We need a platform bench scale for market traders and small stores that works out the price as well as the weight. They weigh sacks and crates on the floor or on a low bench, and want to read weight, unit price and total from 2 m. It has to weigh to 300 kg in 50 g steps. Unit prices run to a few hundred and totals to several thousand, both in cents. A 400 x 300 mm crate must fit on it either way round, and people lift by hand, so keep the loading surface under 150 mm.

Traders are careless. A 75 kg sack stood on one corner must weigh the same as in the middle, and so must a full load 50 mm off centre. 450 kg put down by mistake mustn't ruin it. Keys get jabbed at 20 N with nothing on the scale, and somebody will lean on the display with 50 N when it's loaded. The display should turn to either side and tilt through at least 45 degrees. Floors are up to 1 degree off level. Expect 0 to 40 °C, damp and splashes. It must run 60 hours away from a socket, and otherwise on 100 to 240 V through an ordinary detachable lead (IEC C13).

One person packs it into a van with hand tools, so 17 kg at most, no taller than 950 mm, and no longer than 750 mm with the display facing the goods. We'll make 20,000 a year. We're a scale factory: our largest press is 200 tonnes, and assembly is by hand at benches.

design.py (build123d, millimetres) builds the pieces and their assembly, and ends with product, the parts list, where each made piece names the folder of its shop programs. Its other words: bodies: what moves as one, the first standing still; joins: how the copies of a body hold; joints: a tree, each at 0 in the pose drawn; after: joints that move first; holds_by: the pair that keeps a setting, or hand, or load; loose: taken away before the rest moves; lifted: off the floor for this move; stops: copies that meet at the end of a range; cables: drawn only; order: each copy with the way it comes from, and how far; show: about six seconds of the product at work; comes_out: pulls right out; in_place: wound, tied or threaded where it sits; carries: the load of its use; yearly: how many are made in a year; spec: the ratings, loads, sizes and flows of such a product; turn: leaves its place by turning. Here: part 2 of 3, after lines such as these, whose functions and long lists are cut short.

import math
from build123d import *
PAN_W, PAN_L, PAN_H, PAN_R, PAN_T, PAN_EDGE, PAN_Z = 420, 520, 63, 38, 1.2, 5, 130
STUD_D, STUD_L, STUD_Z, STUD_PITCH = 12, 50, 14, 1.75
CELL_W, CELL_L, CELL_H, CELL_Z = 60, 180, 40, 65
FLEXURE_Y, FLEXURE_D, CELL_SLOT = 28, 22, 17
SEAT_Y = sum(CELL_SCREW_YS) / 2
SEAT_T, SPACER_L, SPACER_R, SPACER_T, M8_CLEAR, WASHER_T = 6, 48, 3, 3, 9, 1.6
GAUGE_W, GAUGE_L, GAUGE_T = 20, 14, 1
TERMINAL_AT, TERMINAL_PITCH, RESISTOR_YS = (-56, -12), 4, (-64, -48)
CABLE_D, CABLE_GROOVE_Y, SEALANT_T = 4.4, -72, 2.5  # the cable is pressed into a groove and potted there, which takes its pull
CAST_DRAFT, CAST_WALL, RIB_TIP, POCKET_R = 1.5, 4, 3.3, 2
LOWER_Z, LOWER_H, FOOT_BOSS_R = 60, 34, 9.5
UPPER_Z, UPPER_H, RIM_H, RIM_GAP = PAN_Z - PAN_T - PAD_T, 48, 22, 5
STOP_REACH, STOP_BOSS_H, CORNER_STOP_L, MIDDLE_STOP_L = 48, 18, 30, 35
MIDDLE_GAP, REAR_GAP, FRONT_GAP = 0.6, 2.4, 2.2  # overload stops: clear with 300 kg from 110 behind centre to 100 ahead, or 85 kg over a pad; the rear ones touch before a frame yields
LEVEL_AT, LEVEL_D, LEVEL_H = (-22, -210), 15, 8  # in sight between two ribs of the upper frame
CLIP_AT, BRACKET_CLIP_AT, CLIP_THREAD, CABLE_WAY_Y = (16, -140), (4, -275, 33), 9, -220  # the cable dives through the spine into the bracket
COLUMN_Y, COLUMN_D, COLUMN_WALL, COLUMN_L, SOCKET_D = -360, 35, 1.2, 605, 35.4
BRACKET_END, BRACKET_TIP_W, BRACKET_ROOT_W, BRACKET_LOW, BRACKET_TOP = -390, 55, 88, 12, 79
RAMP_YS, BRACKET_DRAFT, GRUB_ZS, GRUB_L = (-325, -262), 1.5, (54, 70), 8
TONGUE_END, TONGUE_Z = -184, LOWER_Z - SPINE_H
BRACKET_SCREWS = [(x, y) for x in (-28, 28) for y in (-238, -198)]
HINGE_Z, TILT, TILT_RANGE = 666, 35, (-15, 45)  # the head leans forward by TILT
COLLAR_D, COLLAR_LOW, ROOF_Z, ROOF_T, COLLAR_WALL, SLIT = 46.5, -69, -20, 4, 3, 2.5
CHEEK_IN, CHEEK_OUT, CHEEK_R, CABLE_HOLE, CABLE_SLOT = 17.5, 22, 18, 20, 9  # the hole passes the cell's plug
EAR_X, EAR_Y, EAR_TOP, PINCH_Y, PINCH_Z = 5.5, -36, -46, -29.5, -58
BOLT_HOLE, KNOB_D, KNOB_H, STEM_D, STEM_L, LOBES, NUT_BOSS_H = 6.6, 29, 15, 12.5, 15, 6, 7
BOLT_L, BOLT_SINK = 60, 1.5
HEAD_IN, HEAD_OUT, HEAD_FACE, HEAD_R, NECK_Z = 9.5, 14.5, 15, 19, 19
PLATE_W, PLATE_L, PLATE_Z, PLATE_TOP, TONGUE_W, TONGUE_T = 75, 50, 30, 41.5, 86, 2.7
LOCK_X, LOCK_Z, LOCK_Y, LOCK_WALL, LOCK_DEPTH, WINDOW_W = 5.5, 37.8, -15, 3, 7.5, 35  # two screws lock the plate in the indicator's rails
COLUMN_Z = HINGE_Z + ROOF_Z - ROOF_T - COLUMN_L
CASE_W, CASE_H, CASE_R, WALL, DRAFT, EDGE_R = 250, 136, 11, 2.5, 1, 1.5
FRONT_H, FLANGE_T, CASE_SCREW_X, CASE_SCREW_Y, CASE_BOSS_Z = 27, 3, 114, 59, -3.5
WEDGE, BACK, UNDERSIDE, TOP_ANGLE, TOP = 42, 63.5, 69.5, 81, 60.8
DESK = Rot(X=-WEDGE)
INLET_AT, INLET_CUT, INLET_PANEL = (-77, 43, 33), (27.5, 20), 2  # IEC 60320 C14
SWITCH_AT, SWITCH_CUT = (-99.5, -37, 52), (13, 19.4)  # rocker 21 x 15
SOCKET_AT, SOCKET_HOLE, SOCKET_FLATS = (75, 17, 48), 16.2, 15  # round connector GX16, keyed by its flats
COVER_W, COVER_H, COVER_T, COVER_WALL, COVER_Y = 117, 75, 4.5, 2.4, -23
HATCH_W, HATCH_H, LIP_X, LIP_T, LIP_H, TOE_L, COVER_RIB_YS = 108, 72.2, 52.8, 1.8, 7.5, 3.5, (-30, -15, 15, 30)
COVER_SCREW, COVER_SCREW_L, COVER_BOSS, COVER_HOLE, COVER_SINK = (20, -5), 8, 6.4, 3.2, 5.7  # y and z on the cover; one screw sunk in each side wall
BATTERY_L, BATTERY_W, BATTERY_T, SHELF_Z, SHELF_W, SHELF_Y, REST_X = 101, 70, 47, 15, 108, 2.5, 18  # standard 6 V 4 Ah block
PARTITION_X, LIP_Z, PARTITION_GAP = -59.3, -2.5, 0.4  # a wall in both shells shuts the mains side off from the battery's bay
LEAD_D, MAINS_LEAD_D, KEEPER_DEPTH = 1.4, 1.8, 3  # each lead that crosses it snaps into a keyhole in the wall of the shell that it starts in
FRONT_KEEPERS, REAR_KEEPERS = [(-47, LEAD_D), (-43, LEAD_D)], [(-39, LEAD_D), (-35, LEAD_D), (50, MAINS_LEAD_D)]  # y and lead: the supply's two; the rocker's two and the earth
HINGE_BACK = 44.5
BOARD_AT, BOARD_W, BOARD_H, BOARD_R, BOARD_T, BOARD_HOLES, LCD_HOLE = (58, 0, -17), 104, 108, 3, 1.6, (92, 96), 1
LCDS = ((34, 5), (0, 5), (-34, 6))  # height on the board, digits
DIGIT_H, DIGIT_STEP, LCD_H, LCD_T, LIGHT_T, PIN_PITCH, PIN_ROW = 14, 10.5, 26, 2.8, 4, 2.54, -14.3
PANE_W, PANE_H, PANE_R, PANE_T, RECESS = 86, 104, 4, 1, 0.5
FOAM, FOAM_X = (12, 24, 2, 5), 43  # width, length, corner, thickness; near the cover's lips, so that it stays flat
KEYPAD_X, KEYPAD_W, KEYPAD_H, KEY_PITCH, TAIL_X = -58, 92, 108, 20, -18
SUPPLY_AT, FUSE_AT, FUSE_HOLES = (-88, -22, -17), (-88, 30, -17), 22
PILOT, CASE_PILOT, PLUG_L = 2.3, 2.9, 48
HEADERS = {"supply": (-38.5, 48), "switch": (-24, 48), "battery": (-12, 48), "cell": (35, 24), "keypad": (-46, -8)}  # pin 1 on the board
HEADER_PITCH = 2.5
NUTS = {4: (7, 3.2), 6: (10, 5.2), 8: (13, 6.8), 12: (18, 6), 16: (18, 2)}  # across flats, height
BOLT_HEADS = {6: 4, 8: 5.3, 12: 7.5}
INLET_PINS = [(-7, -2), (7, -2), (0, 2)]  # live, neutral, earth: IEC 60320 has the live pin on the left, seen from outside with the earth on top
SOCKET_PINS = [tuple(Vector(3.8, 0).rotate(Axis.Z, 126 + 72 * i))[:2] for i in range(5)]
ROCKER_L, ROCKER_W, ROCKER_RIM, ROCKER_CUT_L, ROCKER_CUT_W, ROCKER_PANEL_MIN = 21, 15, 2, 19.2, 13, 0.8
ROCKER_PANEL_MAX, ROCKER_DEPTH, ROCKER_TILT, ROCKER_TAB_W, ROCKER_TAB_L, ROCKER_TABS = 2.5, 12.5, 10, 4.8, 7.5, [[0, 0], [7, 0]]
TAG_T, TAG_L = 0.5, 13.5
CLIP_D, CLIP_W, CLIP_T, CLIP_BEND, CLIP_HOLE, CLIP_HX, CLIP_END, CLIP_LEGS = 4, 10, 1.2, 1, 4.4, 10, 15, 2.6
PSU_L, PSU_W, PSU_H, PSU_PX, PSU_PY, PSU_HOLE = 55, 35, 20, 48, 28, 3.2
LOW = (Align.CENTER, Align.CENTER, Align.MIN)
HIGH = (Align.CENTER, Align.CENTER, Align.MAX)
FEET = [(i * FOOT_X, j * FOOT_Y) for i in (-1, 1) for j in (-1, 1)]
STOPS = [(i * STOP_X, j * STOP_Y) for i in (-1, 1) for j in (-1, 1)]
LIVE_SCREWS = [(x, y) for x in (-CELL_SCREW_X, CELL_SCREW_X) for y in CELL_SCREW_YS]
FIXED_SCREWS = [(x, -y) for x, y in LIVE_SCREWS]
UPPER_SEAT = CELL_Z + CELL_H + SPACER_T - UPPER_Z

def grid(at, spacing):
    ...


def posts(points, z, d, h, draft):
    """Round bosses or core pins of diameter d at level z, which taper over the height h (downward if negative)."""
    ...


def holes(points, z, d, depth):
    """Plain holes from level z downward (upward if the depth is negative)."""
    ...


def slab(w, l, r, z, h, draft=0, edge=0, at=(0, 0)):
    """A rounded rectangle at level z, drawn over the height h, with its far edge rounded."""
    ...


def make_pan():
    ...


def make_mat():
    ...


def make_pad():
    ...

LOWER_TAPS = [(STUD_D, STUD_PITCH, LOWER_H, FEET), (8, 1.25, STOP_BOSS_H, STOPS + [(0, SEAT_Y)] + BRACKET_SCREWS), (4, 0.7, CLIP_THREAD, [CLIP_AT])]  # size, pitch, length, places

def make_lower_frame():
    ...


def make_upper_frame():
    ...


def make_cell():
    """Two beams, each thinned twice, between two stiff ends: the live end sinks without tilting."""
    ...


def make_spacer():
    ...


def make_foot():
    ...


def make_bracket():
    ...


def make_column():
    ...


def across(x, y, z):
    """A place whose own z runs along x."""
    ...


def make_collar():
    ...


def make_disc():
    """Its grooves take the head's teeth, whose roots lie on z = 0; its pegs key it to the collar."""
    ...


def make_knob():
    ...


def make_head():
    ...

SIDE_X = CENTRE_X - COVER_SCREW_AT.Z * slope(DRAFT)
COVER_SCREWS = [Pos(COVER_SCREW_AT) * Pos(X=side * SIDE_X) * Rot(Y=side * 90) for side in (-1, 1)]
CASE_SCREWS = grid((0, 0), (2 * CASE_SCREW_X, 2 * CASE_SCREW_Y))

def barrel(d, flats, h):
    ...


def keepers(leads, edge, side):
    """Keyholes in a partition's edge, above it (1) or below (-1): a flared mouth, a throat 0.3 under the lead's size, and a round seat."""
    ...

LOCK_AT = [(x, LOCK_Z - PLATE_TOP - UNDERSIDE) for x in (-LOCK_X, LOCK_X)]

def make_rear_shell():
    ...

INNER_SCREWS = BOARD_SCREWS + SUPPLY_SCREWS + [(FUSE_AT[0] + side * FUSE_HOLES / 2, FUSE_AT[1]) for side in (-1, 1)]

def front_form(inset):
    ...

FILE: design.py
def make_front_shell():
    floor, top = WALL - FRONT_H, LIP_Z - PARTITION_GAP
    with BuildPart() as partition:
        add(slab(1.8, CASE_H, 0, floor, top - floor, 0.5, at=(PARTITION_X, 0)))
        add(keepers(FRONT_KEEPERS, top, -1), mode=Mode.SUBTRACT)
    with BuildPart() as shell:
        add(front_form(0))
        add(front_form(WALL) - partition.part, mode=Mode.SUBTRACT)
        add(posts(CASE_SCREWS, floor, 7.6, CASE_BOSS_Z - floor, 0.6))
        add(posts(INNER_SCREWS, floor, 6.2, BOARD_AT[2] - floor, 1))
        add(posts(CASE_SCREWS, CASE_BOSS_Z, CASE_PILOT, floor - CASE_BOSS_Z, 0.6), mode=Mode.SUBTRACT)
        add(holes(INNER_SCREWS, BOARD_AT[2], PILOT, BOARD_AT[2] - floor), mode=Mode.SUBTRACT)
        for x, w, h in ((BOARD_AT[0], PANE_W, PANE_H), (KEYPAD_X, KEYPAD_W, KEYPAD_H)):
            add(slab(w + 0.6, h + 0.6, 4.3, -FRONT_H, RECESS, at=(x, 0)), mode=Mode.SUBTRACT)
        for y, digits in LCDS:
            add(slab(digits * DIGIT_STEP + 3, LCD_H - 6, 1.5, -FRONT_H, WALL, 3, at=(BOARD_AT[0], y)), mode=Mode.SUBTRACT)
        add(slab(3, 26, 1, -FRONT_H, WALL, 3, at=(TAIL_X, 0)), mode=Mode.SUBTRACT)  # for the keypad's tail
    return shell.part


TOE = [(0.2 - HATCH_H / 2 - y, -z) for y, z in ((0, 0), (0, WALL + 0.1), (TOE_L - 1, WALL + 0.1), (TOE_L, WALL + 0.8))]  # the notch that takes the hatch's edge

def cover_pilots():
    return [across(0, *COVER_SCREW) * holes([(0, 0)], side * SIDE_X, PILOT, side * (SIDE_X - LIP_X + LIP_T)) for side in (-1, 1)]


def make_cover():
    """Two lips locate it in the hatch. Their toes slide in under its lower edge, and a screw goes into each near the top."""
    under, boss_l = COVER_T - COVER_WALL, SIDE_X - WALL - 0.2 - LIP_X + LIP_T / 2
    with BuildPart() as lips:
        with BuildSketch(Plane.YZ):
            Polygon((1 - COVER_H / 2, under), (1 - COVER_H / 2, 0), *TOE, (TOE[-1][0] + 0.2, -LIP_H), (COVER_RIB_YS[-1] - 2, -LIP_H), (COVER_RIB_YS[-1] + 1.5, under), align=None)
        extrude(amount=COVER_W / 2)
        add(slab(LIP_T, 2 * COVER_H, 0, under, -under - LIP_H, 0.6, at=(LIP_X, 0)), mode=Mode.INTERSECT)
        add(slab(boss_l, COVER_BOSS, 0, under, COVER_SCREW[1] - COVER_BOSS / 2 - under, 0.6, at=(LIP_X + (boss_l - LIP_T) / 2, COVER_SCREW[0])))
        mirror(about=Plane.YZ)
    with BuildPart() as cover:
        add(slab(COVER_W, COVER_H, 2, 0, COVER_T, 3, 1.5))
        add(slab(COVER_W - 2.8, COVER_H - 2.8, 0.8, 0, under, 3), mode=Mode.SUBTRACT)
        add(slab(5, COVER_H + 4, 0, 0, 1.5, 3), mode=Mode.SUBTRACT)  # notches to lift it by
        add([lips.part, *[slab(2 * LIP_X, 1.2, 0, under, SHELF_Z + BATTERY_T + 0.5 - BACK - under, 1, at=(0, y)) for y in COVER_RIB_YS]])  # the ribs stand just clear of the battery
        add(cover_pilots(), mode=Mode.SUBTRACT)
    return cover.part


def make_pane():
    return slab(PANE_W, PANE_H, PANE_R, 0, PANE_T)


def make_foam():
    return slab(*FOAM[:3], 0, FOAM[3])


def lcd_w(digits):
    return digits * DIGIT_STEP + 7


def lcd_pins(digits):
    """Four common lines, and two segment lines a digit."""
    return [((i - digits - 1.5) * PIN_PITCH, PIN_ROW) for i in range(2 * digits + 4)]


def light_pins(digits):
    return [(-lcd_w(digits) / 2 - 2, y) for y in (PIN_PITCH / 2, -PIN_PITCH / 2)]


def make_board():
    with BuildPart() as board:
        add(slab(BOARD_W, BOARD_H, BOARD_R, 0, BOARD_T))
        add(holes(grid((0, 0), BOARD_HOLES), BOARD_T, 3.2, BOARD_T), mode=Mode.SUBTRACT)
        add(holes([(x, y + up) for up, digits in LCDS for x, y in lcd_pins(digits) + light_pins(digits)], BOARD_T, LCD_HOLE, BOARD_T), mode=Mode.SUBTRACT)
    return board.part


# ---------------------------------------------------------------- bought parts
def hexagon(flats, h):
    with BuildPart() as prism:
        with BuildSketch():
            RegularPolygon(flats / 2, 6, major_radius=False)
        extrude(amount=h)
    return prism.part


def make_nut(d):
    with BuildPart() as nut:
        add(hexagon(*NUTS[d]))
        Hole(d / 2)
    return nut.part


def make_hex_bolt(d, length):
    with BuildPart() as bolt:
        add(hexagon(NUTS[d][0], BOLT_HEADS[d]))
        Cylinder(d / 2, length, align=HIGH)
    return bolt.part


def make_cap_screw(length):
    with BuildPart() as screw:
        Cylinder(6.5, 8, align=LOW)
        Cylinder(4, length, align=HIGH)
        add(Pos(Z=3.6) * hexagon(6, 5), mode=Mode.SUBTRACT)
    return screw.part


def make_grub_screw(d, length):
    with BuildPart() as screw:
        Cylinder(d / 2, length, align=HIGH)
        add(Pos(Z=-d / 2) * hexagon(d / 2, d / 2), mode=Mode.SUBTRACT)
    return screw.part


def make_pan_screw(d, length, head, high):
    with BuildPart() as screw:
        Cylinder(head / 2, high, align=LOW)
        fillet(screw.edges().sort_by(Axis.Z)[-1], high / 2)
        Cylinder(d / 2, length, align=HIGH)
        with Locations(Pos(Z=high), Pos(Z=high) * Rot(Z=90)):
            Box(head / 2, d / 5, high, mode=Mode.SUBTRACT)
    return screw.part


def make_sunk_screw(d, length, head):
    with BuildPart() as screw:
        Cylinder(d / 2, length, align=HIGH)
        Cone(d / 2, head / 2, (head - d) / 2, align=HIGH)
        with Locations(Rot(), Rot(Z=90)):
            Box(head / 2, d / 5, 2, mode=Mode.SUBTRACT)
    return screw.part


def make_ring(bore, outside, thick):
    with BuildPart() as ring:
        Cylinder(outside / 2, thick, align=LOW)
        Hole(bore / 2)
    return ring.part


def make_level():
    with BuildPart() as level:
        Cylinder(LEVEL_D / 2, LEVEL_H, align=LOW)
        add(Pos(Z=LEVEL_H - 0.2) * make_ring(5, 5.6, 1), mode=Mode.SUBTRACT)
    return level.part


def make_clip():
    r, b = CLIP_D / 2 + CLIP_T / 2, CLIP_BEND + CLIP_T / 2  # to the middle of the band: the loop, the upper leg's bend
    zl, zu = r + CLIP_T / 2, CLIP_LEGS - CLIP_T / 2
    fall = math.asin((zl - zu - b) / (r + b))
    xb = (r + b) * math.cos(fall)
    deg = math.degrees(fall)
    with BuildPart() as band:
        with BuildLine(Plane.XZ) as path:
            Line((CLIP_END, CLIP_T / 2), (0, CLIP_T / 2))
            CenterArc((0, zl), r, -90, -270 - deg)
            CenterArc((xb, zu + b), b, 180 - deg, 90 + deg)
            Line((xb, zu), (CLIP_END, zu))
        with BuildSketch(Plane(origin=(CLIP_END, 0, CLIP_T / 2), x_dir=(0, 1, 0), z_dir=(-1, 0, 0))):
            Rectangle(CLIP_W, CLIP_T)
        sweep(path=path.line)
        with Locations((CLIP_HX, 0)):
            Cylinder(CLIP_HOLE / 2, 10, mode=Mode.SUBTRACT)
        fillet(band.edges().filter_by(Axis.Z).group_by(Axis.X)[-1], 0.4 * CLIP_W)
    return band.part


def make_gauge():
    return slab(GAUGE_W, GAUGE_L, 3, 0, GAUGE_T, edge=0.5)


def make_terminal():
    return slab(6 * TERMINAL_PITCH + 2, 12, 1, 0, 1.5)


def make_resistor():
    return slab(8, 5, 0.5, 0, 1)


ON_GAUGES = [side * Pos(0, y, CELL_H / 2) for side in (Rot(), Rot(Y=180)) for y in (-FLEXURE_Y, FLEXURE_Y)]
ON_TERMINAL, ON_RESISTORS = across(CELL_W / 2, *TERMINAL_AT), [across(CELL_W / 2, y, 0) for y in RESISTOR_YS]


def make_sealant():
    """It buries the gauges, their leads along both beams, the resistors, the terminal and the cable's end."""
    h, band, reach = CELL_H / 2 + GAUGE_T + 0.5, GAUGE_L + 3, CELL_W / 2 + SEALANT_T
    with BuildPart() as sealant:
        with BuildSketch(Plane.YZ.offset(CELL_W / 2)):
            with Locations((-SEAT_Y, 0)):
                RectangleRounded(SPACER_L, CELL_H - 1, 3)
            with Locations((-5, h - 5), (-5, 5 - h)):
                RectangleRounded(2 * FLEXURE_Y + band + 12, 10, 1)
        extrude(amount=SEALANT_T)
        with Locations(*[(reach, y, side * (h + CELL_H / 2) / 2) for y in (-FLEXURE_Y, FLEXURE_Y) for side in (-1, 1)]):
            Box(reach + GAUGE_W / 2 + 2, band, h - CELL_H / 2, align=(Align.MAX, Align.CENTER, Align.CENTER))
        add([*[place * make_gauge() for place in ON_GAUGES], ON_TERMINAL * make_terminal(), *[place * make_resistor() for place in ON_RESISTORS]], mode=Mode.SUBTRACT)
    return sealant.part


def make_battery():
    with BuildPart() as battery:
        add(slab(BATTERY_L, BATTERY_W, 2, 0, BATTERY_T))
        with Locations(*[(BATTERY_L / 2 + 4, y, BATTERY_T - 7) for y in (-24, 24)]):  # the tabs, bent to lie along its top
            Box(5, 4.8, 0.8, align=(Align.MAX, Align.CENTER, Align.MAX))
            Box(0.8, 4.8, 9, align=(Align.MAX, Align.CENTER, Align.MAX))
    return battery.part


def make_pull_tab():
    """Stuck along the battery's underside; its free end lies folded on the face."""
    with BuildPart() as tab:
        with Locations((0, -BATTERY_W / 2 - 0.2, BATTERY_T + 0.2)):
            Box(20, 0.2, 40, align=(Align.CENTER, Align.MIN, Align.MAX))
            Box(20, 25, 0.2, align=(Align.CENTER, Align.MIN, Align.MAX))
    return tab.part


def make_inlet():
    with BuildPart() as inlet:
        add(slab(31, 24, 2, 0, 3))
        add(slab(INLET_CUT[0] - 0.4, INLET_CUT[1] - 0.4, 2.3, 0, -16))
        with BuildSketch(Plane.XY.offset(3)):
            Polygon((-12.3, -8.3), (12.3, -8.3), (12.3, 3.3), (7.3, 8.3), (-7.3, 8.3), (-12.3, 3.3), align=None)
        extrude(amount=-16.5, mode=Mode.SUBTRACT)
        add(make_inlet_pins(), mode=Mode.SUBTRACT)
        with BuildSketch(Plane.XZ):
            Polygon((13.25, -INLET_PANEL - 0.1), (13.25, -INLET_PANEL - 7), (14.75, -INLET_PANEL - 0.1), align=None)
            mirror(about=Plane.YZ)
        extrude(amount=4, both=True)
    return inlet.part


def make_inlet_pins():
    with BuildPart() as pins:
        with Locations(*[(x, y, -15) for x, y in INLET_PINS]):
            Box(2, 4, 16.5, align=LOW)
            Box(0.8, 6.3, 9, align=HIGH)
    return pins.part

def make_rocker_housing():
    with BuildPart() as housing:
        with Locations((0, 0, ROCKER_RIM / 2)):
            Box(ROCKER_L, ROCKER_W, ROCKER_RIM)
        fillet(housing.edges().filter_by(Axis.Z), 1)
        chamfer(housing.faces().sort_by(Axis.Z)[-1].edges(), 0.5)
        with Locations((0, 0, -ROCKER_DEPTH / 2)):
            Box(ROCKER_CUT_L - 0.3, ROCKER_CUT_W - 0.3, ROCKER_DEPTH)
        with BuildSketch(Plane.XZ):  # snap wedges at both ends; their slopes take every panel thickness
            end = ROCKER_CUT_L / 2 - 0.2
            Polygon((end, -ROCKER_PANEL_MIN), (end + 0.75, -ROCKER_PANEL_MAX - 0.4), (end, -ROCKER_DEPTH * 0.65), align=None)
            mirror(about=Plane.YZ)
        extrude(amount=ROCKER_CUT_W * 0.22, both=True)
        with Locations((0, 0, -2.5 - ROCKER_L / 10)):  # well for the rocker
            Box(ROCKER_CUT_L - 2.3, ROCKER_CUT_W - 1.7, ROCKER_L, align=(Align.CENTER, Align.CENTER, Align.MIN), mode=Mode.SUBTRACT)
        with Locations(Location((0, 0, ROCKER_RIM / 2), (90, 0, 0))):
            Cylinder(0.65, ROCKER_CUT_W - 0.8, mode=Mode.SUBTRACT)  # the rocker's pivots snap in here
        with Locations(*[(x, y, -ROCKER_DEPTH - ROCKER_TAB_L / 2) for x, y in ROCKER_TABS]):
            Box(0.8, ROCKER_TAB_W, ROCKER_TAB_L)
        with Locations(*[Location((x, y, -ROCKER_DEPTH - ROCKER_TAB_L * 0.6), (0, 90, 0)) for x, y in ROCKER_TABS]):
            Cylinder(ROCKER_TAB_W / 7, 2, mode=Mode.SUBTRACT)
    return housing.part

def make_rocker_rocker():
    r, slope = ROCKER_CUT_L / 2 - 1.3, math.tan(math.radians(ROCKER_TILT))
    top = ROCKER_RIM / 2 + 0.3  # height of the V's bottom above the pivot
    with BuildPart() as level:
        with BuildSketch(Plane.XZ):
            Circle(r)
            Polygon((0, top), (r, top + r * slope), (r, -2), (-r, -2), (-r, top + r * slope), align=None, mode=Mode.INTERSECT)
        extrude(amount=ROCKER_CUT_W / 2 - 1, both=True)
        with Locations(Location((0, 0, 0), (90, 0, 0))):
            Cylinder(0.6, ROCKER_CUT_W - 0.9)
        with BuildSketch(Plane(Location((0.55 * r, 0, top + 0.55 * r * slope), (0, -ROCKER_TILT, 0)))):
            Rectangle(r * 0.4, 0.6)  # I: on
        extrude(amount=-0.2, mode=Mode.SUBTRACT)
        with BuildSketch(Plane(Location((-0.55 * r, 0, top + 0.55 * r * slope), (0, ROCKER_TILT, 0)))):
            Circle(r * 0.2)  # O: off
            Circle(r * 0.2 - 0.5, mode=Mode.SUBTRACT)
        extrude(amount=-0.2, mode=Mode.SUBTRACT)
    with BuildPart() as rocker:
        with Locations(Location((0, 0, ROCKER_RIM / 2), (0, -ROCKER_TILT, 0))):
            add(level.part)
    return rocker.part


def make_boot():
    with BuildPart() as boot:
        add(slab(ROCKER_L + 2.5, ROCKER_W + 2.5, 2.2, 0, 7, edge=2))
        add(slab(ROCKER_L - 0.2, ROCKER_W - 0.2, 1, 0, 6), mode=Mode.SUBTRACT)
    return boot.part


def make_socket():
    with BuildPart() as socket:
        add([barrel(16, SOCKET_FLATS, 11.5), holes([(0, 0)], 0, 16, 7.5)])
        add(holes([(0, 0)], 0, 19, 2.5))
        add(holes([(0, 0)], 11.5, 13.2, 11), mode=Mode.SUBTRACT)
        add(holes(SOCKET_PINS, -7.5, 1.5, 4.5))
    return socket.part


def make_earth_tag():
    with BuildPart() as tag:
        with BuildSketch():
            Circle(9.8)
            with Locations((-TAG_L / 2, 0)):
                SlotCenterToCenter(TAG_L, 4.5)
            Circle(SOCKET_HOLE / 2, mode=Mode.SUBTRACT)
            with Locations((-TAG_L, 0)):
                Circle(1, mode=Mode.SUBTRACT)
        extrude(amount=TAG_T)
    return tag.part


def make_plug():
    with BuildPart() as plug:
        with BuildSketch(Plane.XZ):
            Polygon((2.25, 1), (6.45, 1), (6.45, 13.5), (9, 13.5), (9, 18), (8.2, 18.5), (8.2, PLUG_L - 4), (7.2, PLUG_L - 2.5), (4.5, PLUG_L - 2.5), (4, PLUG_L), (2.25, PLUG_L), align=None)
        revolve()
    return plug.part


def make_plug_ring():
    with BuildPart() as ring:
        Cylinder(9.2, 8, align=LOW)
        with PolarLocations(9.2, 24):
            Box(0.7, 0.9, 16, mode=Mode.SUBTRACT)
        add(holes([(0, 0)], 0, 16, -6), mode=Mode.SUBTRACT)
        Hole(6.5)
    return ring.part


def make_lcd(digits):
    bar, wide = 1.6, 8
    with BuildPart() as lcd:
        add(slab(lcd_w(digits), LCD_H, 0, -LIGHT_T, -LCD_T))
        with Locations(*[(x, y, -LIGHT_T - 1.5) for x, y in lcd_pins(digits)]):
            Box(0.6, 0.3, 8.5, align=LOW)
            Box(0.6, 3, 0.3, align=(Align.CENTER, Align.MIN, Align.MIN))
        with BuildSketch(Plane.XY.offset(-LIGHT_T - LCD_T)):  # the segments that it is read by
            with GridLocations(DIGIT_STEP, 0, digits, 1):
                with GridLocations(0, (DIGIT_H - bar) / 2, 1, 3):
                    Rectangle(wide - 2 * bar - 0.4, bar)
                with GridLocations(wide - bar, DIGIT_H / 2, 2, 2):
                    Rectangle(bar, DIGIT_H / 2 - 0.4)
        extrude(amount=0.2, mode=Mode.SUBTRACT)
    return lcd.part


def make_backlight(digits):
    with BuildPart() as light:
        add(slab(lcd_w(digits) + 7, LCD_H - 2, 0, 0, -LIGHT_T))
        add(holes(light_pins(digits), 0, 0.6, -3))
    return light.part


def make_keypad():
    key = slab(16, 15, 2.5, 1, 0.5)
    with BuildPart() as keypad:
        add(slab(KEYPAD_W, KEYPAD_H, 4, 0, 1))
        with GridLocations(KEY_PITCH, KEY_PITCH, 4, 5):
            add(key)
    return keypad.part


def make_psu_board():
    with BuildPart() as board:
        with Locations((0, 0, 0.8)):
            Box(PSU_L, PSU_W, 1.6)
        with GridLocations(PSU_PX, PSU_PY, 2, 2):
            with Locations((0, 0, 1.6)):
                Hole(PSU_HOLE / 2)
        with Locations((0.1 * PSU_L, 0, 0.8)):
            Box(1.5, 0.7 * PSU_W, 1.6, mode=Mode.SUBTRACT)  # slot under the transformer, between mains and output
    return board.part


def make_psu_wound_parts():
    tall = PSU_H - 1.6
    with BuildPart() as wound:
        with Locations((0.1 * PSU_L, 0.04 * PSU_W, 1.6 + tall / 2)):  # the transformer: winding, then core
            Box(0.2 * PSU_L, 0.56 * PSU_W, 0.8 * tall)
            Box(0.28 * PSU_L, 0.3 * PSU_W, tall)
        with Locations((-0.27 * PSU_L, -0.2 * PSU_W, 1.6 + 0.35 * tall)):  # the mains filter's choke
            Box(0.13 * PSU_L, 0.24 * PSU_W, 0.7 * tall)
    return wound.part


def make_psu_capacitors():
    tall = PSU_H - 1.6
    with BuildPart() as cans:
        with Locations((-0.16 * PSU_L, 0.2 * PSU_W, 1.6 + 0.47 * tall)):
            Cylinder(0.085 * PSU_L, 0.94 * tall)  # mains side
        with Locations((0.31 * PSU_L, 0.17 * PSU_W, 1.6 + 0.37 * tall), (0.31 * PSU_L, -0.17 * PSU_W, 1.6 + 0.37 * tall)):
            Cylinder(0.055 * PSU_L, 0.74 * tall)  # output side
        fillet(cans.faces().filter_by(Axis.Z).edges(), 0.6)
    return cans.part


def make_psu_connectors():
    with BuildPart() as plugs:
        for end in (-1, 1):
            with Locations((end * (PSU_L / 2 - 3.5), 0, 3.1)):
                Box(6, 12, 3)
            with Locations((end * (PSU_L / 2 - 6), 0, 7)):
                Box(1, 12, 6)  # the latch wall
            with Locations((end * (PSU_L / 2 - 3), -3.96, 7.5), (end * (PSU_L / 2 - 3), 3.96, 7.5)):
                Box(1.1, 1.1, 7)  # pins
    return plugs.part


def make_fuse_holder():
    with BuildPart() as holder:
        add(slab(FUSE_HOLES + 8, 26, 2, 0, 1.6))
        add(slab(10, 26, 0, 1.6, 11, edge=2))
        add(holes([(side * FUSE_HOLES / 2, 0) for side in (-1, 1)], 1.6, 3.2, 1.6), mode=Mode.SUBTRACT)
    return holder.part


# ---------------------------------------------------------------- places
OVER = Rot(X=180)
HINGE = Pos(0, COLUMN_Y, HINGE_Z)
HEAD = HINGE * Rot(X=-TILT)
CASE = HEAD * Rot(X=90) * Pos(0, UNDERSIDE + PLATE_TOP, -HINGE_BACK) * Rot(X=WEDGE)
CELL = Pos(Z=CELL_Z + CELL_H / 2)
KNOB = HINGE * Pos(X=-HEAD_FACE) * Rot(Y=-90)
INLET, SWITCH, SOCKET = CASE * Pos(INLET_AT), CASE * DESK * Pos(SWITCH_AT) * Rot(Z=90), CASE * Pos(SOCKET_AT) * Pos(Z=-WALL - TAG_T)
BOARD, SUPPLY, FUSE = CASE * Pos(BOARD_AT), CASE * Pos(SUPPLY_AT), CASE * Pos(FUSE_AT)
BATTERY, COVER = CASE * DESK * Pos(0, COVER_Y, SHELF_Z), CASE * DESK * Pos(0, COVER_Y, BACK)
FACE = CASE * Pos(Z=RECESS - FRONT_H)
TERMINAL = CELL * ON_TERMINAL
CLIPS = [Pos(*CLIP_AT, LOWER_Z), Pos(BRACKET_CLIP_AT) * OVER]
CELL_WASHERS = [Pos(x, y, LOWER_Z - CAST_WALL) * OVER for x, y in FIXED_SCREWS] + [Pos(x, y, UPPER_Z + UPPER_SEAT + SEAT_T) for x, y in LIVE_SCREWS]
BRACKET_WASHERS = [Pos(x, y, TONGUE_Z - CAST_WALL) * OVER for x, y in BRACKET_SCREWS]
STOP_BOLTS = [Pos(x, y, UPPER_Z - UPPER_H - (FRONT_GAP if y > 0 else REAR_GAP) - BOLT_HEADS[8]) for x, y in STOPS]
STOP_NUTS = [Pos(x, y, LOWER_Z) for x, y in STOPS] + [Pos(0, SEAT_Y, LOWER_Z - STOP_BOSS_H) * OVER]

if __name__ == "__main__":
    foot, stud, pad, spacer, gauge = make_foot(), make_hex_bolt(STUD_D, STUD_L), make_pad(), make_spacer(), make_gauge()
    washer, cell_screw, bracket_screw = make_ring(8.1, 12.7, 2), make_cap_screw(30), make_cap_screw(20)
    small_screw, case_screw = make_pan_screw(2.9, 8, 5.5, 2.4), make_pan_screw(3.5, 13, 6.6, 2.9)
    assembly = Compound(children=[
        Pos(Z=LOWER_Z) * make_lower_frame(),  # Lower frame-1
        *[Pos(x, y) * foot for x, y in FEET],  # Foot
        *[Pos(x, y, STUD_Z) * OVER * stud for x, y in FEET],  # Foot stud
        *[Pos(x, y, LOWER_Z - LOWER_H) * OVER * make_nut(STUD_D) for x, y in FEET],  # Foot nut
        *[place * make_hex_bolt(8, CORNER_STOP_L) for place in STOP_BOLTS],  # Corner stop
        Pos(0, SEAT_Y, CELL_Z - MIDDLE_GAP - MIDDLE_STOP_L) * OVER * make_grub_screw(8, MIDDLE_STOP_L),  # Middle stop-1
        *[place * make_nut(8) for place in STOP_NUTS],  # Stop nut
        Pos(*LEVEL_AT, LOWER_Z) * make_level(),  # Bubble level-1
        *[place * Pos(X=-CLIP_HX) * make_clip() for place in CLIPS],  # Cable clip
        *[place * Pos(Z=CLIP_LEGS) * make_ring(4.3, 9, 0.8) for place in CLIPS],  # Clip washer
        *[place * Pos(Z=CLIP_LEGS + 0.8) * make_pan_screw(4, 10, 8, 3.1) for place in CLIPS],  # Clip screw
        Pos(0, -SEAT_Y, CELL_Z - SPACER_T) * spacer,  # Spacer-1
        Pos(0, SEAT_Y, CELL_Z + CELL_H) * spacer,  # Spacer-2
        CELL * make_cell(),  # Load cell-1
        *[CELL * place * gauge for place in ON_GAUGES],  # Strain gauge
        TERMINAL * make_terminal(),  # Bridge terminal-1
        *[CELL * place * make_resistor() for place in ON_RESISTORS],  # Span resistor
        CELL * make_sealant(),  # Cell sealant-1
        *[place * make_ring(8.4, 16, WASHER_T) for place in CELL_WASHERS],  # Cell washer
        *[place * washer for place in [place * Pos(Z=WASHER_T) for place in CELL_WASHERS] + BRACKET_WASHERS],  # Lock washer
        *[place * Pos(Z=WASHER_T + 2) * cell_screw for place in CELL_WASHERS],  # Cell screw
        *[place * Pos(Z=2) * bracket_screw for place in BRACKET_WASHERS],  # Bracket screw
        Pos(Z=UPPER_Z) * make_upper_frame(),  # Upper frame-1
        *[Pos(x, y, UPPER_Z) * pad for x, y in FEET],  # Pad
        Pos(Z=PAN_Z) * make_pan(),  # Pan-1
        Pos(Z=PAN_Z) * make_mat(),  # Mat-1
        Pos() * make_bracket(),  # Bracket-1
        *[Pos(0, COLUMN_Y - COLUMN_D / 2 - GRUB_L, z) * Rot(X=90) * make_grub_screw(6, GRUB_L) for z in GRUB_ZS],  # Grub screw
        Pos(0, COLUMN_Y, COLUMN_Z) * make_column(),  # Column-1
        HINGE * make_collar(),  # Collar-1
        HINGE * Pos(-EAR_X, PINCH_Y, PINCH_Z) * Rot(Y=-90) * make_pan_screw(4, 16, 8, 3.1),  # Pinch screw-1
        HINGE * across(EAR_X, PINCH_Y, PINCH_Z) * make_nut(4),  # Pinch nut-1
        KNOB * make_knob(),  # Knob-1
        KNOB * Pos(Z=STEM_L + BOLT_SINK) * make_hex_bolt(6, BOLT_L),  # Hinge bolt-1
        HINGE * across(CHEEK_OUT, 0, 0) * make_nut(6),  # Hinge nut-1
        HEAD * make_head(),  # Tilt head-1
        HINGE * across(HEAD_FACE, 0, 0) * make_disc(),  # Tooth disc-1
        *[CASE * DESK * Pos(x, y, HINGE_BACK - LOCK_Y + LOCK_WALL) * make_pan_screw(2.9, 9.5, 5.5, 2.4) for x, y in LOCK_AT],  # Head screw
        CASE * make_rear_shell(),  # Rear shell-1
        CASE * make_front_shell(),  # Front shell-1
        *[CASE * Pos(x, y, CASE_BOSS_Z + WALL) * case_screw for x, y in CASE_SCREWS],  # Case screw
        COVER * make_cover(),  # Battery cover-1
        *[CASE * place * make_sunk_screw(2.9, COVER_SCREW_L, 5.5) for place in [place * Pos(Z=-0.1) for place in COVER_SCREWS]],  # Cover screw
        *[COVER * Pos(x, 0, COVER_T - COVER_WALL) * OVER * make_foam() for x in (-FOAM_X, FOAM_X)],  # Foam pad
        BATTERY * make_battery(),  # Battery-1
        BATTERY * make_pull_tab(),  # Pull tab-1
        INLET * make_inlet(),  # Mains inlet-1
        INLET * make_inlet_pins(),  # Inlet pins-1
        SWITCH * make_rocker_housing(),  # Switch housing-1
        SWITCH * make_rocker_rocker(),  # Switch rocker-1
        SWITCH * make_boot(),  # Switch boot-1
        SOCKET * make_socket(),  # Cell socket-1
        SOCKET * make_earth_tag(),  # Earth tag-1
        SOCKET * Pos(Z=WALL + TAG_T) * make_nut(16),  # Socket nut-1
        SOCKET * make_plug(),  # Cell plug-1
        SOCKET * Pos(Z=5.5) * make_plug_ring(),  # Plug ring-1
        BOARD * make_board(),  # Main board-1
        *[BOARD * Pos(Y=y) * make_lcd(digits) for y, digits in LCDS[:2]],  # Short LCD
        *[BOARD * Pos(Y=y) * make_backlight(digits) for y, digits in LCDS[:2]],  # Short LED backlight
        BOARD * Pos(Y=LCDS[2][0]) * make_lcd(6),  # Long LCD-1
        BOARD * Pos(Y=LCDS[2][0]) * make_backlight(6),  # Long LED backlight-1
        SUPPLY * Rot(Z=-90) * make_psu_board(),  # Power supply board-1
        SUPPLY * Rot(Z=-90) * make_psu_wound_parts(),  # Power supply wound parts-1
        SUPPLY * Rot(Z=-90) * make_psu_capacitors(),  # Power supply capacitors-1
        SUPPLY * Rot(Z=-90) * make_psu_connectors(),  # Power supply connectors-1
        FUSE * make_fuse_holder(),  # Fuse holder-1
        *[CASE * Pos(x, y, BOARD_AT[2] + BOARD_T) * small_screw for x, y in INNER_SCREWS],  # Board screw
        FACE * Pos(X=BOARD_AT[0]) * OVER * make_pane(),  # Window pane-1
        FACE * Pos(X=KEYPAD_X) * OVER * make_keypad(),  # Keypad-1
    ])


def made(folder, material, finish, **more):
    return {"folder": folder, "material": material, "finish": finish, **more}


def bought(name, material, finish, grams, **more):
    return {"bought": name, "material": material, "finish": finish, "grams": grams, **more}


def thread(d, pitch, start, end, male=False):
    return {"male": male, "d": d, "pitch": pitch, "from": start, "to": end}


def at(place, *point):
    return [round(v, 2) for v in (place * Pos(*point or (0, 0, 0))).position]


def way(place, *direction):
    return [round(v, 5) for v in (place * Pos(*direction)).position - place.position]


def copies(name, *numbers):
    return [f"{name}-{n}" for n in (range(1, numbers[0] + 1) if len(numbers) == 1 else range(numbers[0], numbers[1] + 1))]


def ones(*names):
    return [f"{name}-1" for name in names]


def put(names, direction, travel):
    return {"put": ones(names) if isinstance(names, str) else names, "from": direction, "travel": travel}


def wire(d, colour, body, *points):
    """A lead through points (place, point, direction)."""
    return {"d": d, "finish": f"{colour} plastic", "through": [[body, at(place, *point), way(place, *direction)] for place, point, direction in points]}


UP, DOWN, LEFT, RIGHT, REAR, AHEAD = [0, 0, 1], [0, 0, -1], [-1, 0, 0], [1, 0, 0], [0, -1, 0], [0, 1, 0]
OUT, IN, DESK_OUT, DESK_IN = way(CASE, *UP), way(CASE, *DOWN), way(CASE * DESK, *UP), way(CASE * DESK, *DOWN)
PURPLE, GREY = "#2a2068 plastic", "#7f8892 paint"
INLET_NAME = "mains inlet IEC 60320 C14, 10 A, snap-in for a 2 mm panel"
SWITCH_NAME = "rectangular rocker switch 21 x 15, cut-out 19.2 x 13, 1-pole, 6 A"
SOCKET_NAME = "round panel socket GX16, 5 pins, rear mounting, two flats, with nut M16 x 1"
PLUG_NAME = "round cable plug for GX16, 5 contacts, moulded grip, 4.5 mm cable"
SUPPLY_NAME = "open frame power supply 100-240 V to 9 V, 1 A, 9 W"
SUPPLY_PARTS = ones(*[f"Power supply {part}" for part in ("board", "wound parts", "capacitors", "connectors")])
LCD_NAME = "segment LCD glass, {} digits 14 mm high, 4 commons, with pins"
INSIDE = ones("Rear shell", "Front shell", "Battery cover", "Battery", "Pull tab", "Mains inlet", "Inlet pins", "Switch housing", "Switch boot", "Cell socket", "Earth tag", "Socket nut",
              "Cell plug", "Plug ring", "Main board", "Fuse holder", "Window pane", "Keypad")
TURNS = 360 * math.ceil((STUD_Z + STUD_L - LOWER_Z + LOWER_H) / STUD_PITCH)

DISPLAYS = [f"{size} {part}-{n}" for size, n in (("Short", 1), ("Short", 2), ("Long", 1)) for part in ("LCD", "LED backlight")]


def header(name, pin):
    x, y = HEADERS[name]
    return [(BOARD, (x + pin * HEADER_PITCH, y, z), DOWN) for z in (12, BOARD_T)]


def on_pad(number, side):
    return TERMINAL, ((number - 2.5) * TERMINAL_PITCH, side * 3, 1.5), (0, -side, -0.3)


def gauge_lead(number, end):
    """The gauges make a ring over the four middle pads, in which stretched and shortened ones take turns."""
    y, top = (-FLEXURE_Y, FLEXURE_Y)[number % 2] + 4 - 8 * end, (1, -1)[number // 2]
    x, z, lane = CELL_W / 2 + 1, top * (CELL_H + GAUGE_T) / 2, top * (CELL_H / 2 - 2 - 2 * (number % 2) - end)
    return wire(0.5, "red", "base", (CELL, (GAUGE_W / 4, y, top * (CELL_H / 2 + GAUGE_T)), RIGHT), (CELL, (x - 1, y, z), RIGHT), (CELL, (x, y - 4, lane), REAR), (CELL, (x, -42, lane), REAR),
                on_pad(1 + ((0, 1, 3, 2)[number] + end) % 4, top))

def resistor_lead(number, end):
    """One resistor lies in each side of the excitation, between an outer pad and a corner of the ring."""
    return wire(0.5, "red", "base", (CELL * ON_RESISTORS[number], (4 * end - 2, -2, 1), REAR), on_pad(((0, 1), (3, 5))[number][end], 1))


CELL_CABLE = {"d": CABLE_D, "finish": "black rubber", "through": [
    ["base", at(TERMINAL, -3 * TERMINAL_PITCH, 0, 1.5), [-0.5, -1, 0]], *[["base", at(CELL, (CELL_W - CABLE_D) / 2, y, TERMINAL_AT[1]), REAR] for y in (CABLE_GROOVE_Y - 5, -CELL_L / 2)],
    *[["base", at(CLIPS[0], -CLIP_HX, y, CLIP_T + CLIP_D / 2), REAR] for y in (7, -7)],
    ["base", [2, CABLE_WAY_Y + 22, LOWER_Z + 7], REAR], ["base", [0, CABLE_WAY_Y, LOWER_Z - 10], [0, -0.2, -1]], ["base", [-3, CABLE_WAY_Y - 22, 29], REAR],
    *[["base", at(CLIPS[1], -CLIP_HX, y, CLIP_T + CLIP_D / 2), REAR] for y in (-7, 7)],
    ["base", [0, COLUMN_Y + 22, BRACKET_LOW + 12], REAR], ["base", [0, COLUMN_Y, COLUMN_Z + 8], UP], ["base", [0, COLUMN_Y, HINGE_Z - 60], UP],
    ["collar", at(HINGE, -3, -8, ROOF_Z), [0, -0.3, 1]], ["collar", at(HINGE, -3, -20, 4), [0.2, -0.6, 0.8]], ["collar", at(HINGE, 20, -35, 20), [1, -0.3, 0]],
    ["collar", at(HINGE, 70, -43, 8.5), RIGHT], ["collar", at(HINGE, 93, -40, 31), [0, 0.4, 1]], ["head", at(SOCKET, 0, 0, PLUG_L + 5), IN], ["head", at(SOCKET, 0, 0, PLUG_L - 3), IN]]}
TAB = [(INLET, (x, y, -24), DOWN) for x, y in INLET_PINS]
KEPT = [[(CASE, (PARTITION_X + x, y, z), RIGHT) for x in (-2, 2)] for leads, z in ((FRONT_KEEPERS, LIP_Z - PARTITION_GAP - KEEPER_DEPTH), (REAR_KEEPERS, LIP_Z + KEEPER_DEPTH)) for y, _ in leads]
LEADS = [
    wire(MAINS_LEAD_D, "brown", "head", TAB[0], (FUSE, (-17, 10, 13), (-1, 0.5, -1)), (FUSE, (-9, 28, 6), RIGHT), (FUSE, (0, 13, 6), REAR)),
    wire(MAINS_LEAD_D, "brown", "head", (FUSE, (0, -13, 6), REAR), (SUPPLY, (4, 24.5, 17), DOWN), (SUPPLY, (4, 24.5, 11), DOWN)),
    wire(MAINS_LEAD_D, "blue", "head", TAB[1], (FUSE, (10, -8, 20), LEFT), (FUSE, (-12, 8, 25), LEFT), (FUSE, (-21, -6, 25), REAR), (SUPPLY, (-4, 24.5, 17), DOWN), (SUPPLY, (-4, 24.5, 11), DOWN)),
    wire(MAINS_LEAD_D, "green", "head", TAB[2], *KEPT[4], (CASE, (40, 38, -2), RIGHT), (CASE, (61, 24, 12), (0, -0.3, 1)), (SOCKET, (-TAG_L, 0, -8), UP), (SOCKET, (-TAG_L, 0, 0), UP)),  # earths the socket and the plug's ring
    *[wire(LEAD_D, colour, "head", (SUPPLY, (4 - 8 * i, -24.5, 11), UP), (CASE, (-76, -47 + 3 * i, 4), RIGHT), *KEPT[i], (CASE, (-2 - 3 * i, 5, -7), AHEAD), *header("supply", 1 + i)) for i, colour in enumerate(("red", "black"))],
    *[wire(LEAD_D, "yellow", "head", (SWITCH, (7 * i, 0, -20), DOWN), (CASE, (-96, -7 + 4 * i, 30), DOWN), (CASE, (-76, -32 + 3 * i, 10), (0.5, -1, -1)), *KEPT[2 + i], (CASE, (-35 - 3 * i, 40, -10 - 2 * i), (1, 1, 0)),
           *header("switch", i)) for i in (0, 1)],  # 6 V only: it charges while off
    *[wire(LEAD_D, colour, "head", (BATTERY, (BATTERY_L / 2 + 3.6, 48 * i - 24, BATTERY_T - 15), DOWN), (CASE, (55.5, 20 * i, 22), (0, -1, -1)), (CASE, (56 + 4 * i, -30, 6), DOWN),
           (CASE, (55.5, 28 + 4 * i, -1), AHEAD), (CASE, (50, 42 + 2 * i, 2), (-1, 1, 0)), *header("battery", i))
      for i, colour in enumerate(("red", "black"))],  # their loop lets the battery be connected outside its hatch
    *[wire(1, colour, "head", (SOCKET, (*SOCKET_PINS[i], -12), DOWN), (CASE, (88, -28, 2 + 2 * i), RIGHT), *header("cell", i)) for i, colour in enumerate(("red", "black", "green", "white", "grey"))],
    wire(2, "grey", "head", (FACE, (TAIL_X, 0, 0), UP), (CASE, (TAIL_X, 0, -14), UP), *header("keypad", 0)),
]

product = {
    "name": "Platform scale",
    "yearly": 20000,
    "pieces": {
        "Lower frame": made("lower_frame", "aluminium A380", GREY, threads=[thread(d, pitch, [x, y, 0], [x, y, -depth]) for d, pitch, depth, points in LOWER_TAPS for x, y in points]),
        "Upper frame": made("upper_frame", "aluminium A380", GREY),
        "Bracket": made("bracket", "aluminium A380", GREY),
        "Load cell": made("load_cell", "aluminium 7075-T6", "aluminium"),
        "Spacer": made("spacer", "steel DC01", "zinc steel"),
        "Pan": made("pan", "stainless steel 304", "polished stainless steel"),
        "Mat": made("mat", "PVC", "#006cc8 plastic"),
        "Pad": made("pad", "rubber CR", "black rubber"),
        "Foot": made("foot", "rubber", "#26282e rubber"),  # hard, 90 Shore A
        "Column": made("column", "stainless steel 304", "polished stainless steel"),
        "Collar": made("collar", "ABS", PURPLE),
        "Tilt head": made("tilt_head", "ABS", PURPLE),
        "Tooth disc": made("tooth_disc", "ABS", PURPLE),
        "Knob": made("knob", "ABS", PURPLE),
        "Rear shell": made("rear_shell", "ABS V0", PURPLE),
        "Front shell": made("front_shell", "ABS V0", "#efe8d2 plastic"),
        "Battery cover": made("battery_cover", "ABS V0", PURPLE),
        "Foam pad": made("foam_pad", "foam", "black foam"),  # soft polyurethane, about 10 kPa when squeezed by a third
        "Window pane": made("window_pane", "PC", "clear"),
        "Main board": made("main_board", "FR4", "green circuit board"),
        "Foot stud": {"bought": f"ISO4017 M{STUD_D}x{STUD_L}"},
        "Foot nut": {"bought": f"ISO4035 M{STUD_D}"},
        "Corner stop": {"bought": f"ISO4017 M8x{CORNER_STOP_L}"},
        "Middle stop": {"bought": f"ISO4026 M8x{MIDDLE_STOP_L}"},
        "Stop nut": {"bought": "ISO4032 M8"},
        "Cell screw": {"bought": "ISO4762 M8x30"},
        "Bracket screw": {"bought": "ISO4762 M8x20"},
        "Grub screw": {"bought": f"ISO4026 M6x{GRUB_L}"},
        "Cell washer": {"bought": "ISO7089 M8"},  # on seats that are masked from the powder
        "Clip washer": {"bought": "ISO7089 M4"},
        "Clip screw": {"bought": "ISO7045 M4x10"},
        "Pinch screw": {"bought": "ISO7045 M4x16"},
        "Pinch nut": {"bought": "ISO4032 M4"},
        "Hinge bolt": {"bought": f"ISO4017 M6x{BOLT_L}"},
        "Hinge nut": {"bought": "ISO4032 M6"},
        "Head screw": {"bought": "TAPPING 2.9x9.5"},
        "Board screw": {"bought": "TAPPING 2.9x8"},
        "Case screw": {"bought": "TAPPING 3.5x13"},
        "Lock washer": bought("spring lock washer M8, DIN 7980, square section, 8.1 x 12.7 x 2", "zinc steel", "zinc steel", 1),
        "Cover screw": bought(f"countersunk tapping screw for plastics 2.9 x {COVER_SCREW_L}", "zinc steel", "zinc steel", 0.4, threads=[thread(2.9, -1.1, [0, 0, -1.5], [0, 0, -COVER_SCREW_L], True)]),
        "Bubble level": bought("round bubble level 15 x 8, self-adhesive", "acrylic", "#b8e040 plastic", 2),
        "Cable clip": bought("nylon P-clip 4 mm, 10 wide, M4, black", "pa6", "black plastic", 0.55, flexible=True),  # squeezes the 4.4 mm cable
        "Strain gauge": bought("foil strain gauge 350 ohm, matched to aluminium, with leads and protective cover", "polyimide", "white plastic", 0.3),
        "Bridge terminal": bought("bondable solder terminal strip, 6 pads", "polyimide", "white plastic", 0.6),
        "Span resistor": bought("bondable nickel foil resistor 16 ohm, with cover", "polyimide", "white plastic", 0.1),  # the pair takes 0.05 % a degree off the excitation, as the aluminium softens
        "Cell sealant": bought("neutral-cure RTV silicone sealant", "silicone", "white rubber", 14),
        "Pull tab": bought("self-adhesive battery pull tab 20 x 65", "polyester", "white plastic", 0.4, flexible=True),
        "Battery": bought("sealed lead-acid battery 6 V 4 Ah, 70 x 47 x 101, 4.8 mm tabs", "ABS", "dark grey plastic", 720),
        "Mains inlet": bought(INLET_NAME, "pa6", "black plastic", 8),
        "Inlet pins": bought(INLET_NAME, "brass", "nickel", 3),
        "Switch housing": bought(SWITCH_NAME, "pa66", "black plastic", 2.8),
        "Switch rocker": bought(SWITCH_NAME, "pa66", "dark grey plastic", 0.9),
        "Switch boot": bought("clear splash boot for a 21 x 15 rocker", "silicone", "clear", 1),
        "Cell socket": bought(SOCKET_NAME, "zinc alloy, nickel plated", "nickel", 12, threads=[thread(16, 1, [0, 0, 0], [0, 0, 11.5], True)]),
        "Socket nut": bought(SOCKET_NAME, "brass, nickel plated", "nickel", 1.4, threads=[thread(16, 1, [0, 0, 0], [0, 0, 2])]),
        "Earth tag": bought("earth tag for a 16 mm connector, 0.5 thick, solder eye", "brass, tinned", "tin", 0.5),
        "Cell plug": bought(PLUG_NAME, "pa6", "black plastic", 10),
        "Plug ring": bought(PLUG_NAME, "zinc alloy, nickel plated", "nickel", 4, threads=[thread(16, 1, [0, 0, 0], [0, 0, 6])]),
        **{f"{size} {part}": entry for size, digits in (("Short", 5), ("Long", 6)) for part, entry in (
            ("LCD", bought(LCD_NAME.format(digits), "glass", "grey glass", 2 * digits)),
            ("LED backlight", bought(f"white LED backlight panel {lcd_w(digits) + 7:g} x {LCD_H - 2}, 3 V 15 mA", "acrylic", "white plastic", 7)))},
        "Power supply board": bought(SUPPLY_NAME, "circuit board", "green circuit board", 6.7),
        "Power supply wound parts": bought(SUPPLY_NAME, "ferrite and copper wire", "yellow tape", 14),
        "Power supply capacitors": bought(SUPPLY_NAME, "aluminium, sleeved", "black sleeve", 5.6),
        "Power supply connectors": bought(SUPPLY_NAME, "nylon", "white nylon", 2),
        "Fuse holder": bought("covered chassis fuse holder, two screws, with fuse 5 x 20, T1A 250 V", "pa66", "black plastic", 6),
        "Keypad": bought("membrane keypad 4 x 5, self-adhesive, 9-way tail", "polyester", PURPLE, 14),
    },
    "bodies": {
        "base": [],
        "pan": ones("Pan", "Mat"),
        **{f"foot {n}": [f"Foot-{n}", f"Foot stud-{n}", f"Foot nut-{n}"] for n in range(1, 5)},  # after levelling, the nut is run back up against the frame
        "collar": ones("Collar", "Pinch screw", "Pinch nut", "Hinge nut", "Tooth disc"),
        "knob": ones("Knob", "Hinge bolt"),
        "head": ones("Tilt head") + INSIDE + SUPPLY_PARTS + DISPLAYS + copies("Foam pad", 2) + copies("Cover screw", 2) + copies("Head screw", 2) + copies("Case screw", 4) + copies("Board screw", len(INNER_SCREWS)),
        "rocker": ["Switch rocker-1"],
    },
    "joins": [
        *[[f"Foot-{n}", f"Foot stud-{n}", "overmould"] for n in range(1, 5)],
        *[[pad, "Upper frame-1", "snap"] for pad in copies("Pad", 4)],
        *[[part, "Load cell-1", "glue"] for part in copies("Strain gauge", 4) + copies("Span resistor", 2) + ones("Bridge terminal", "Cell sealant")],
        *[[pad, "Battery cover-1", "glue"] for pad in copies("Foam pad", 2)],
        *[[part, "Main board-1", "solder"] for part in DISPLAYS],
        *[[*ones(a, b), how] for a, b, how in (
            ("Mat", "Pan", "glue"), ("Bubble level", "Lower frame", "glue"), ("Knob", "Hinge bolt", "overmould"), ("Window pane", "Front shell", "glue"), ("Keypad", "Front shell", "glue"),
            ("Pull tab", "Battery", "glue"), ("Tooth disc", "Collar", "glue"), ("Rear shell", "Tilt head", "snap"), ("Mains inlet", "Rear shell", "snap"), ("Switch housing", "Rear shell", "snap"),
            ("Earth tag", "Cell socket", "solder"),  # so that the earth doesn't depend on pressure through the plastic
            ("Switch boot", "Switch housing", "press"),  # stretched over the bezel
            ("Hinge nut", "Collar", "glue"))],  # its pocket takes the torque; the glue only keeps it there while the knob is out
    ],
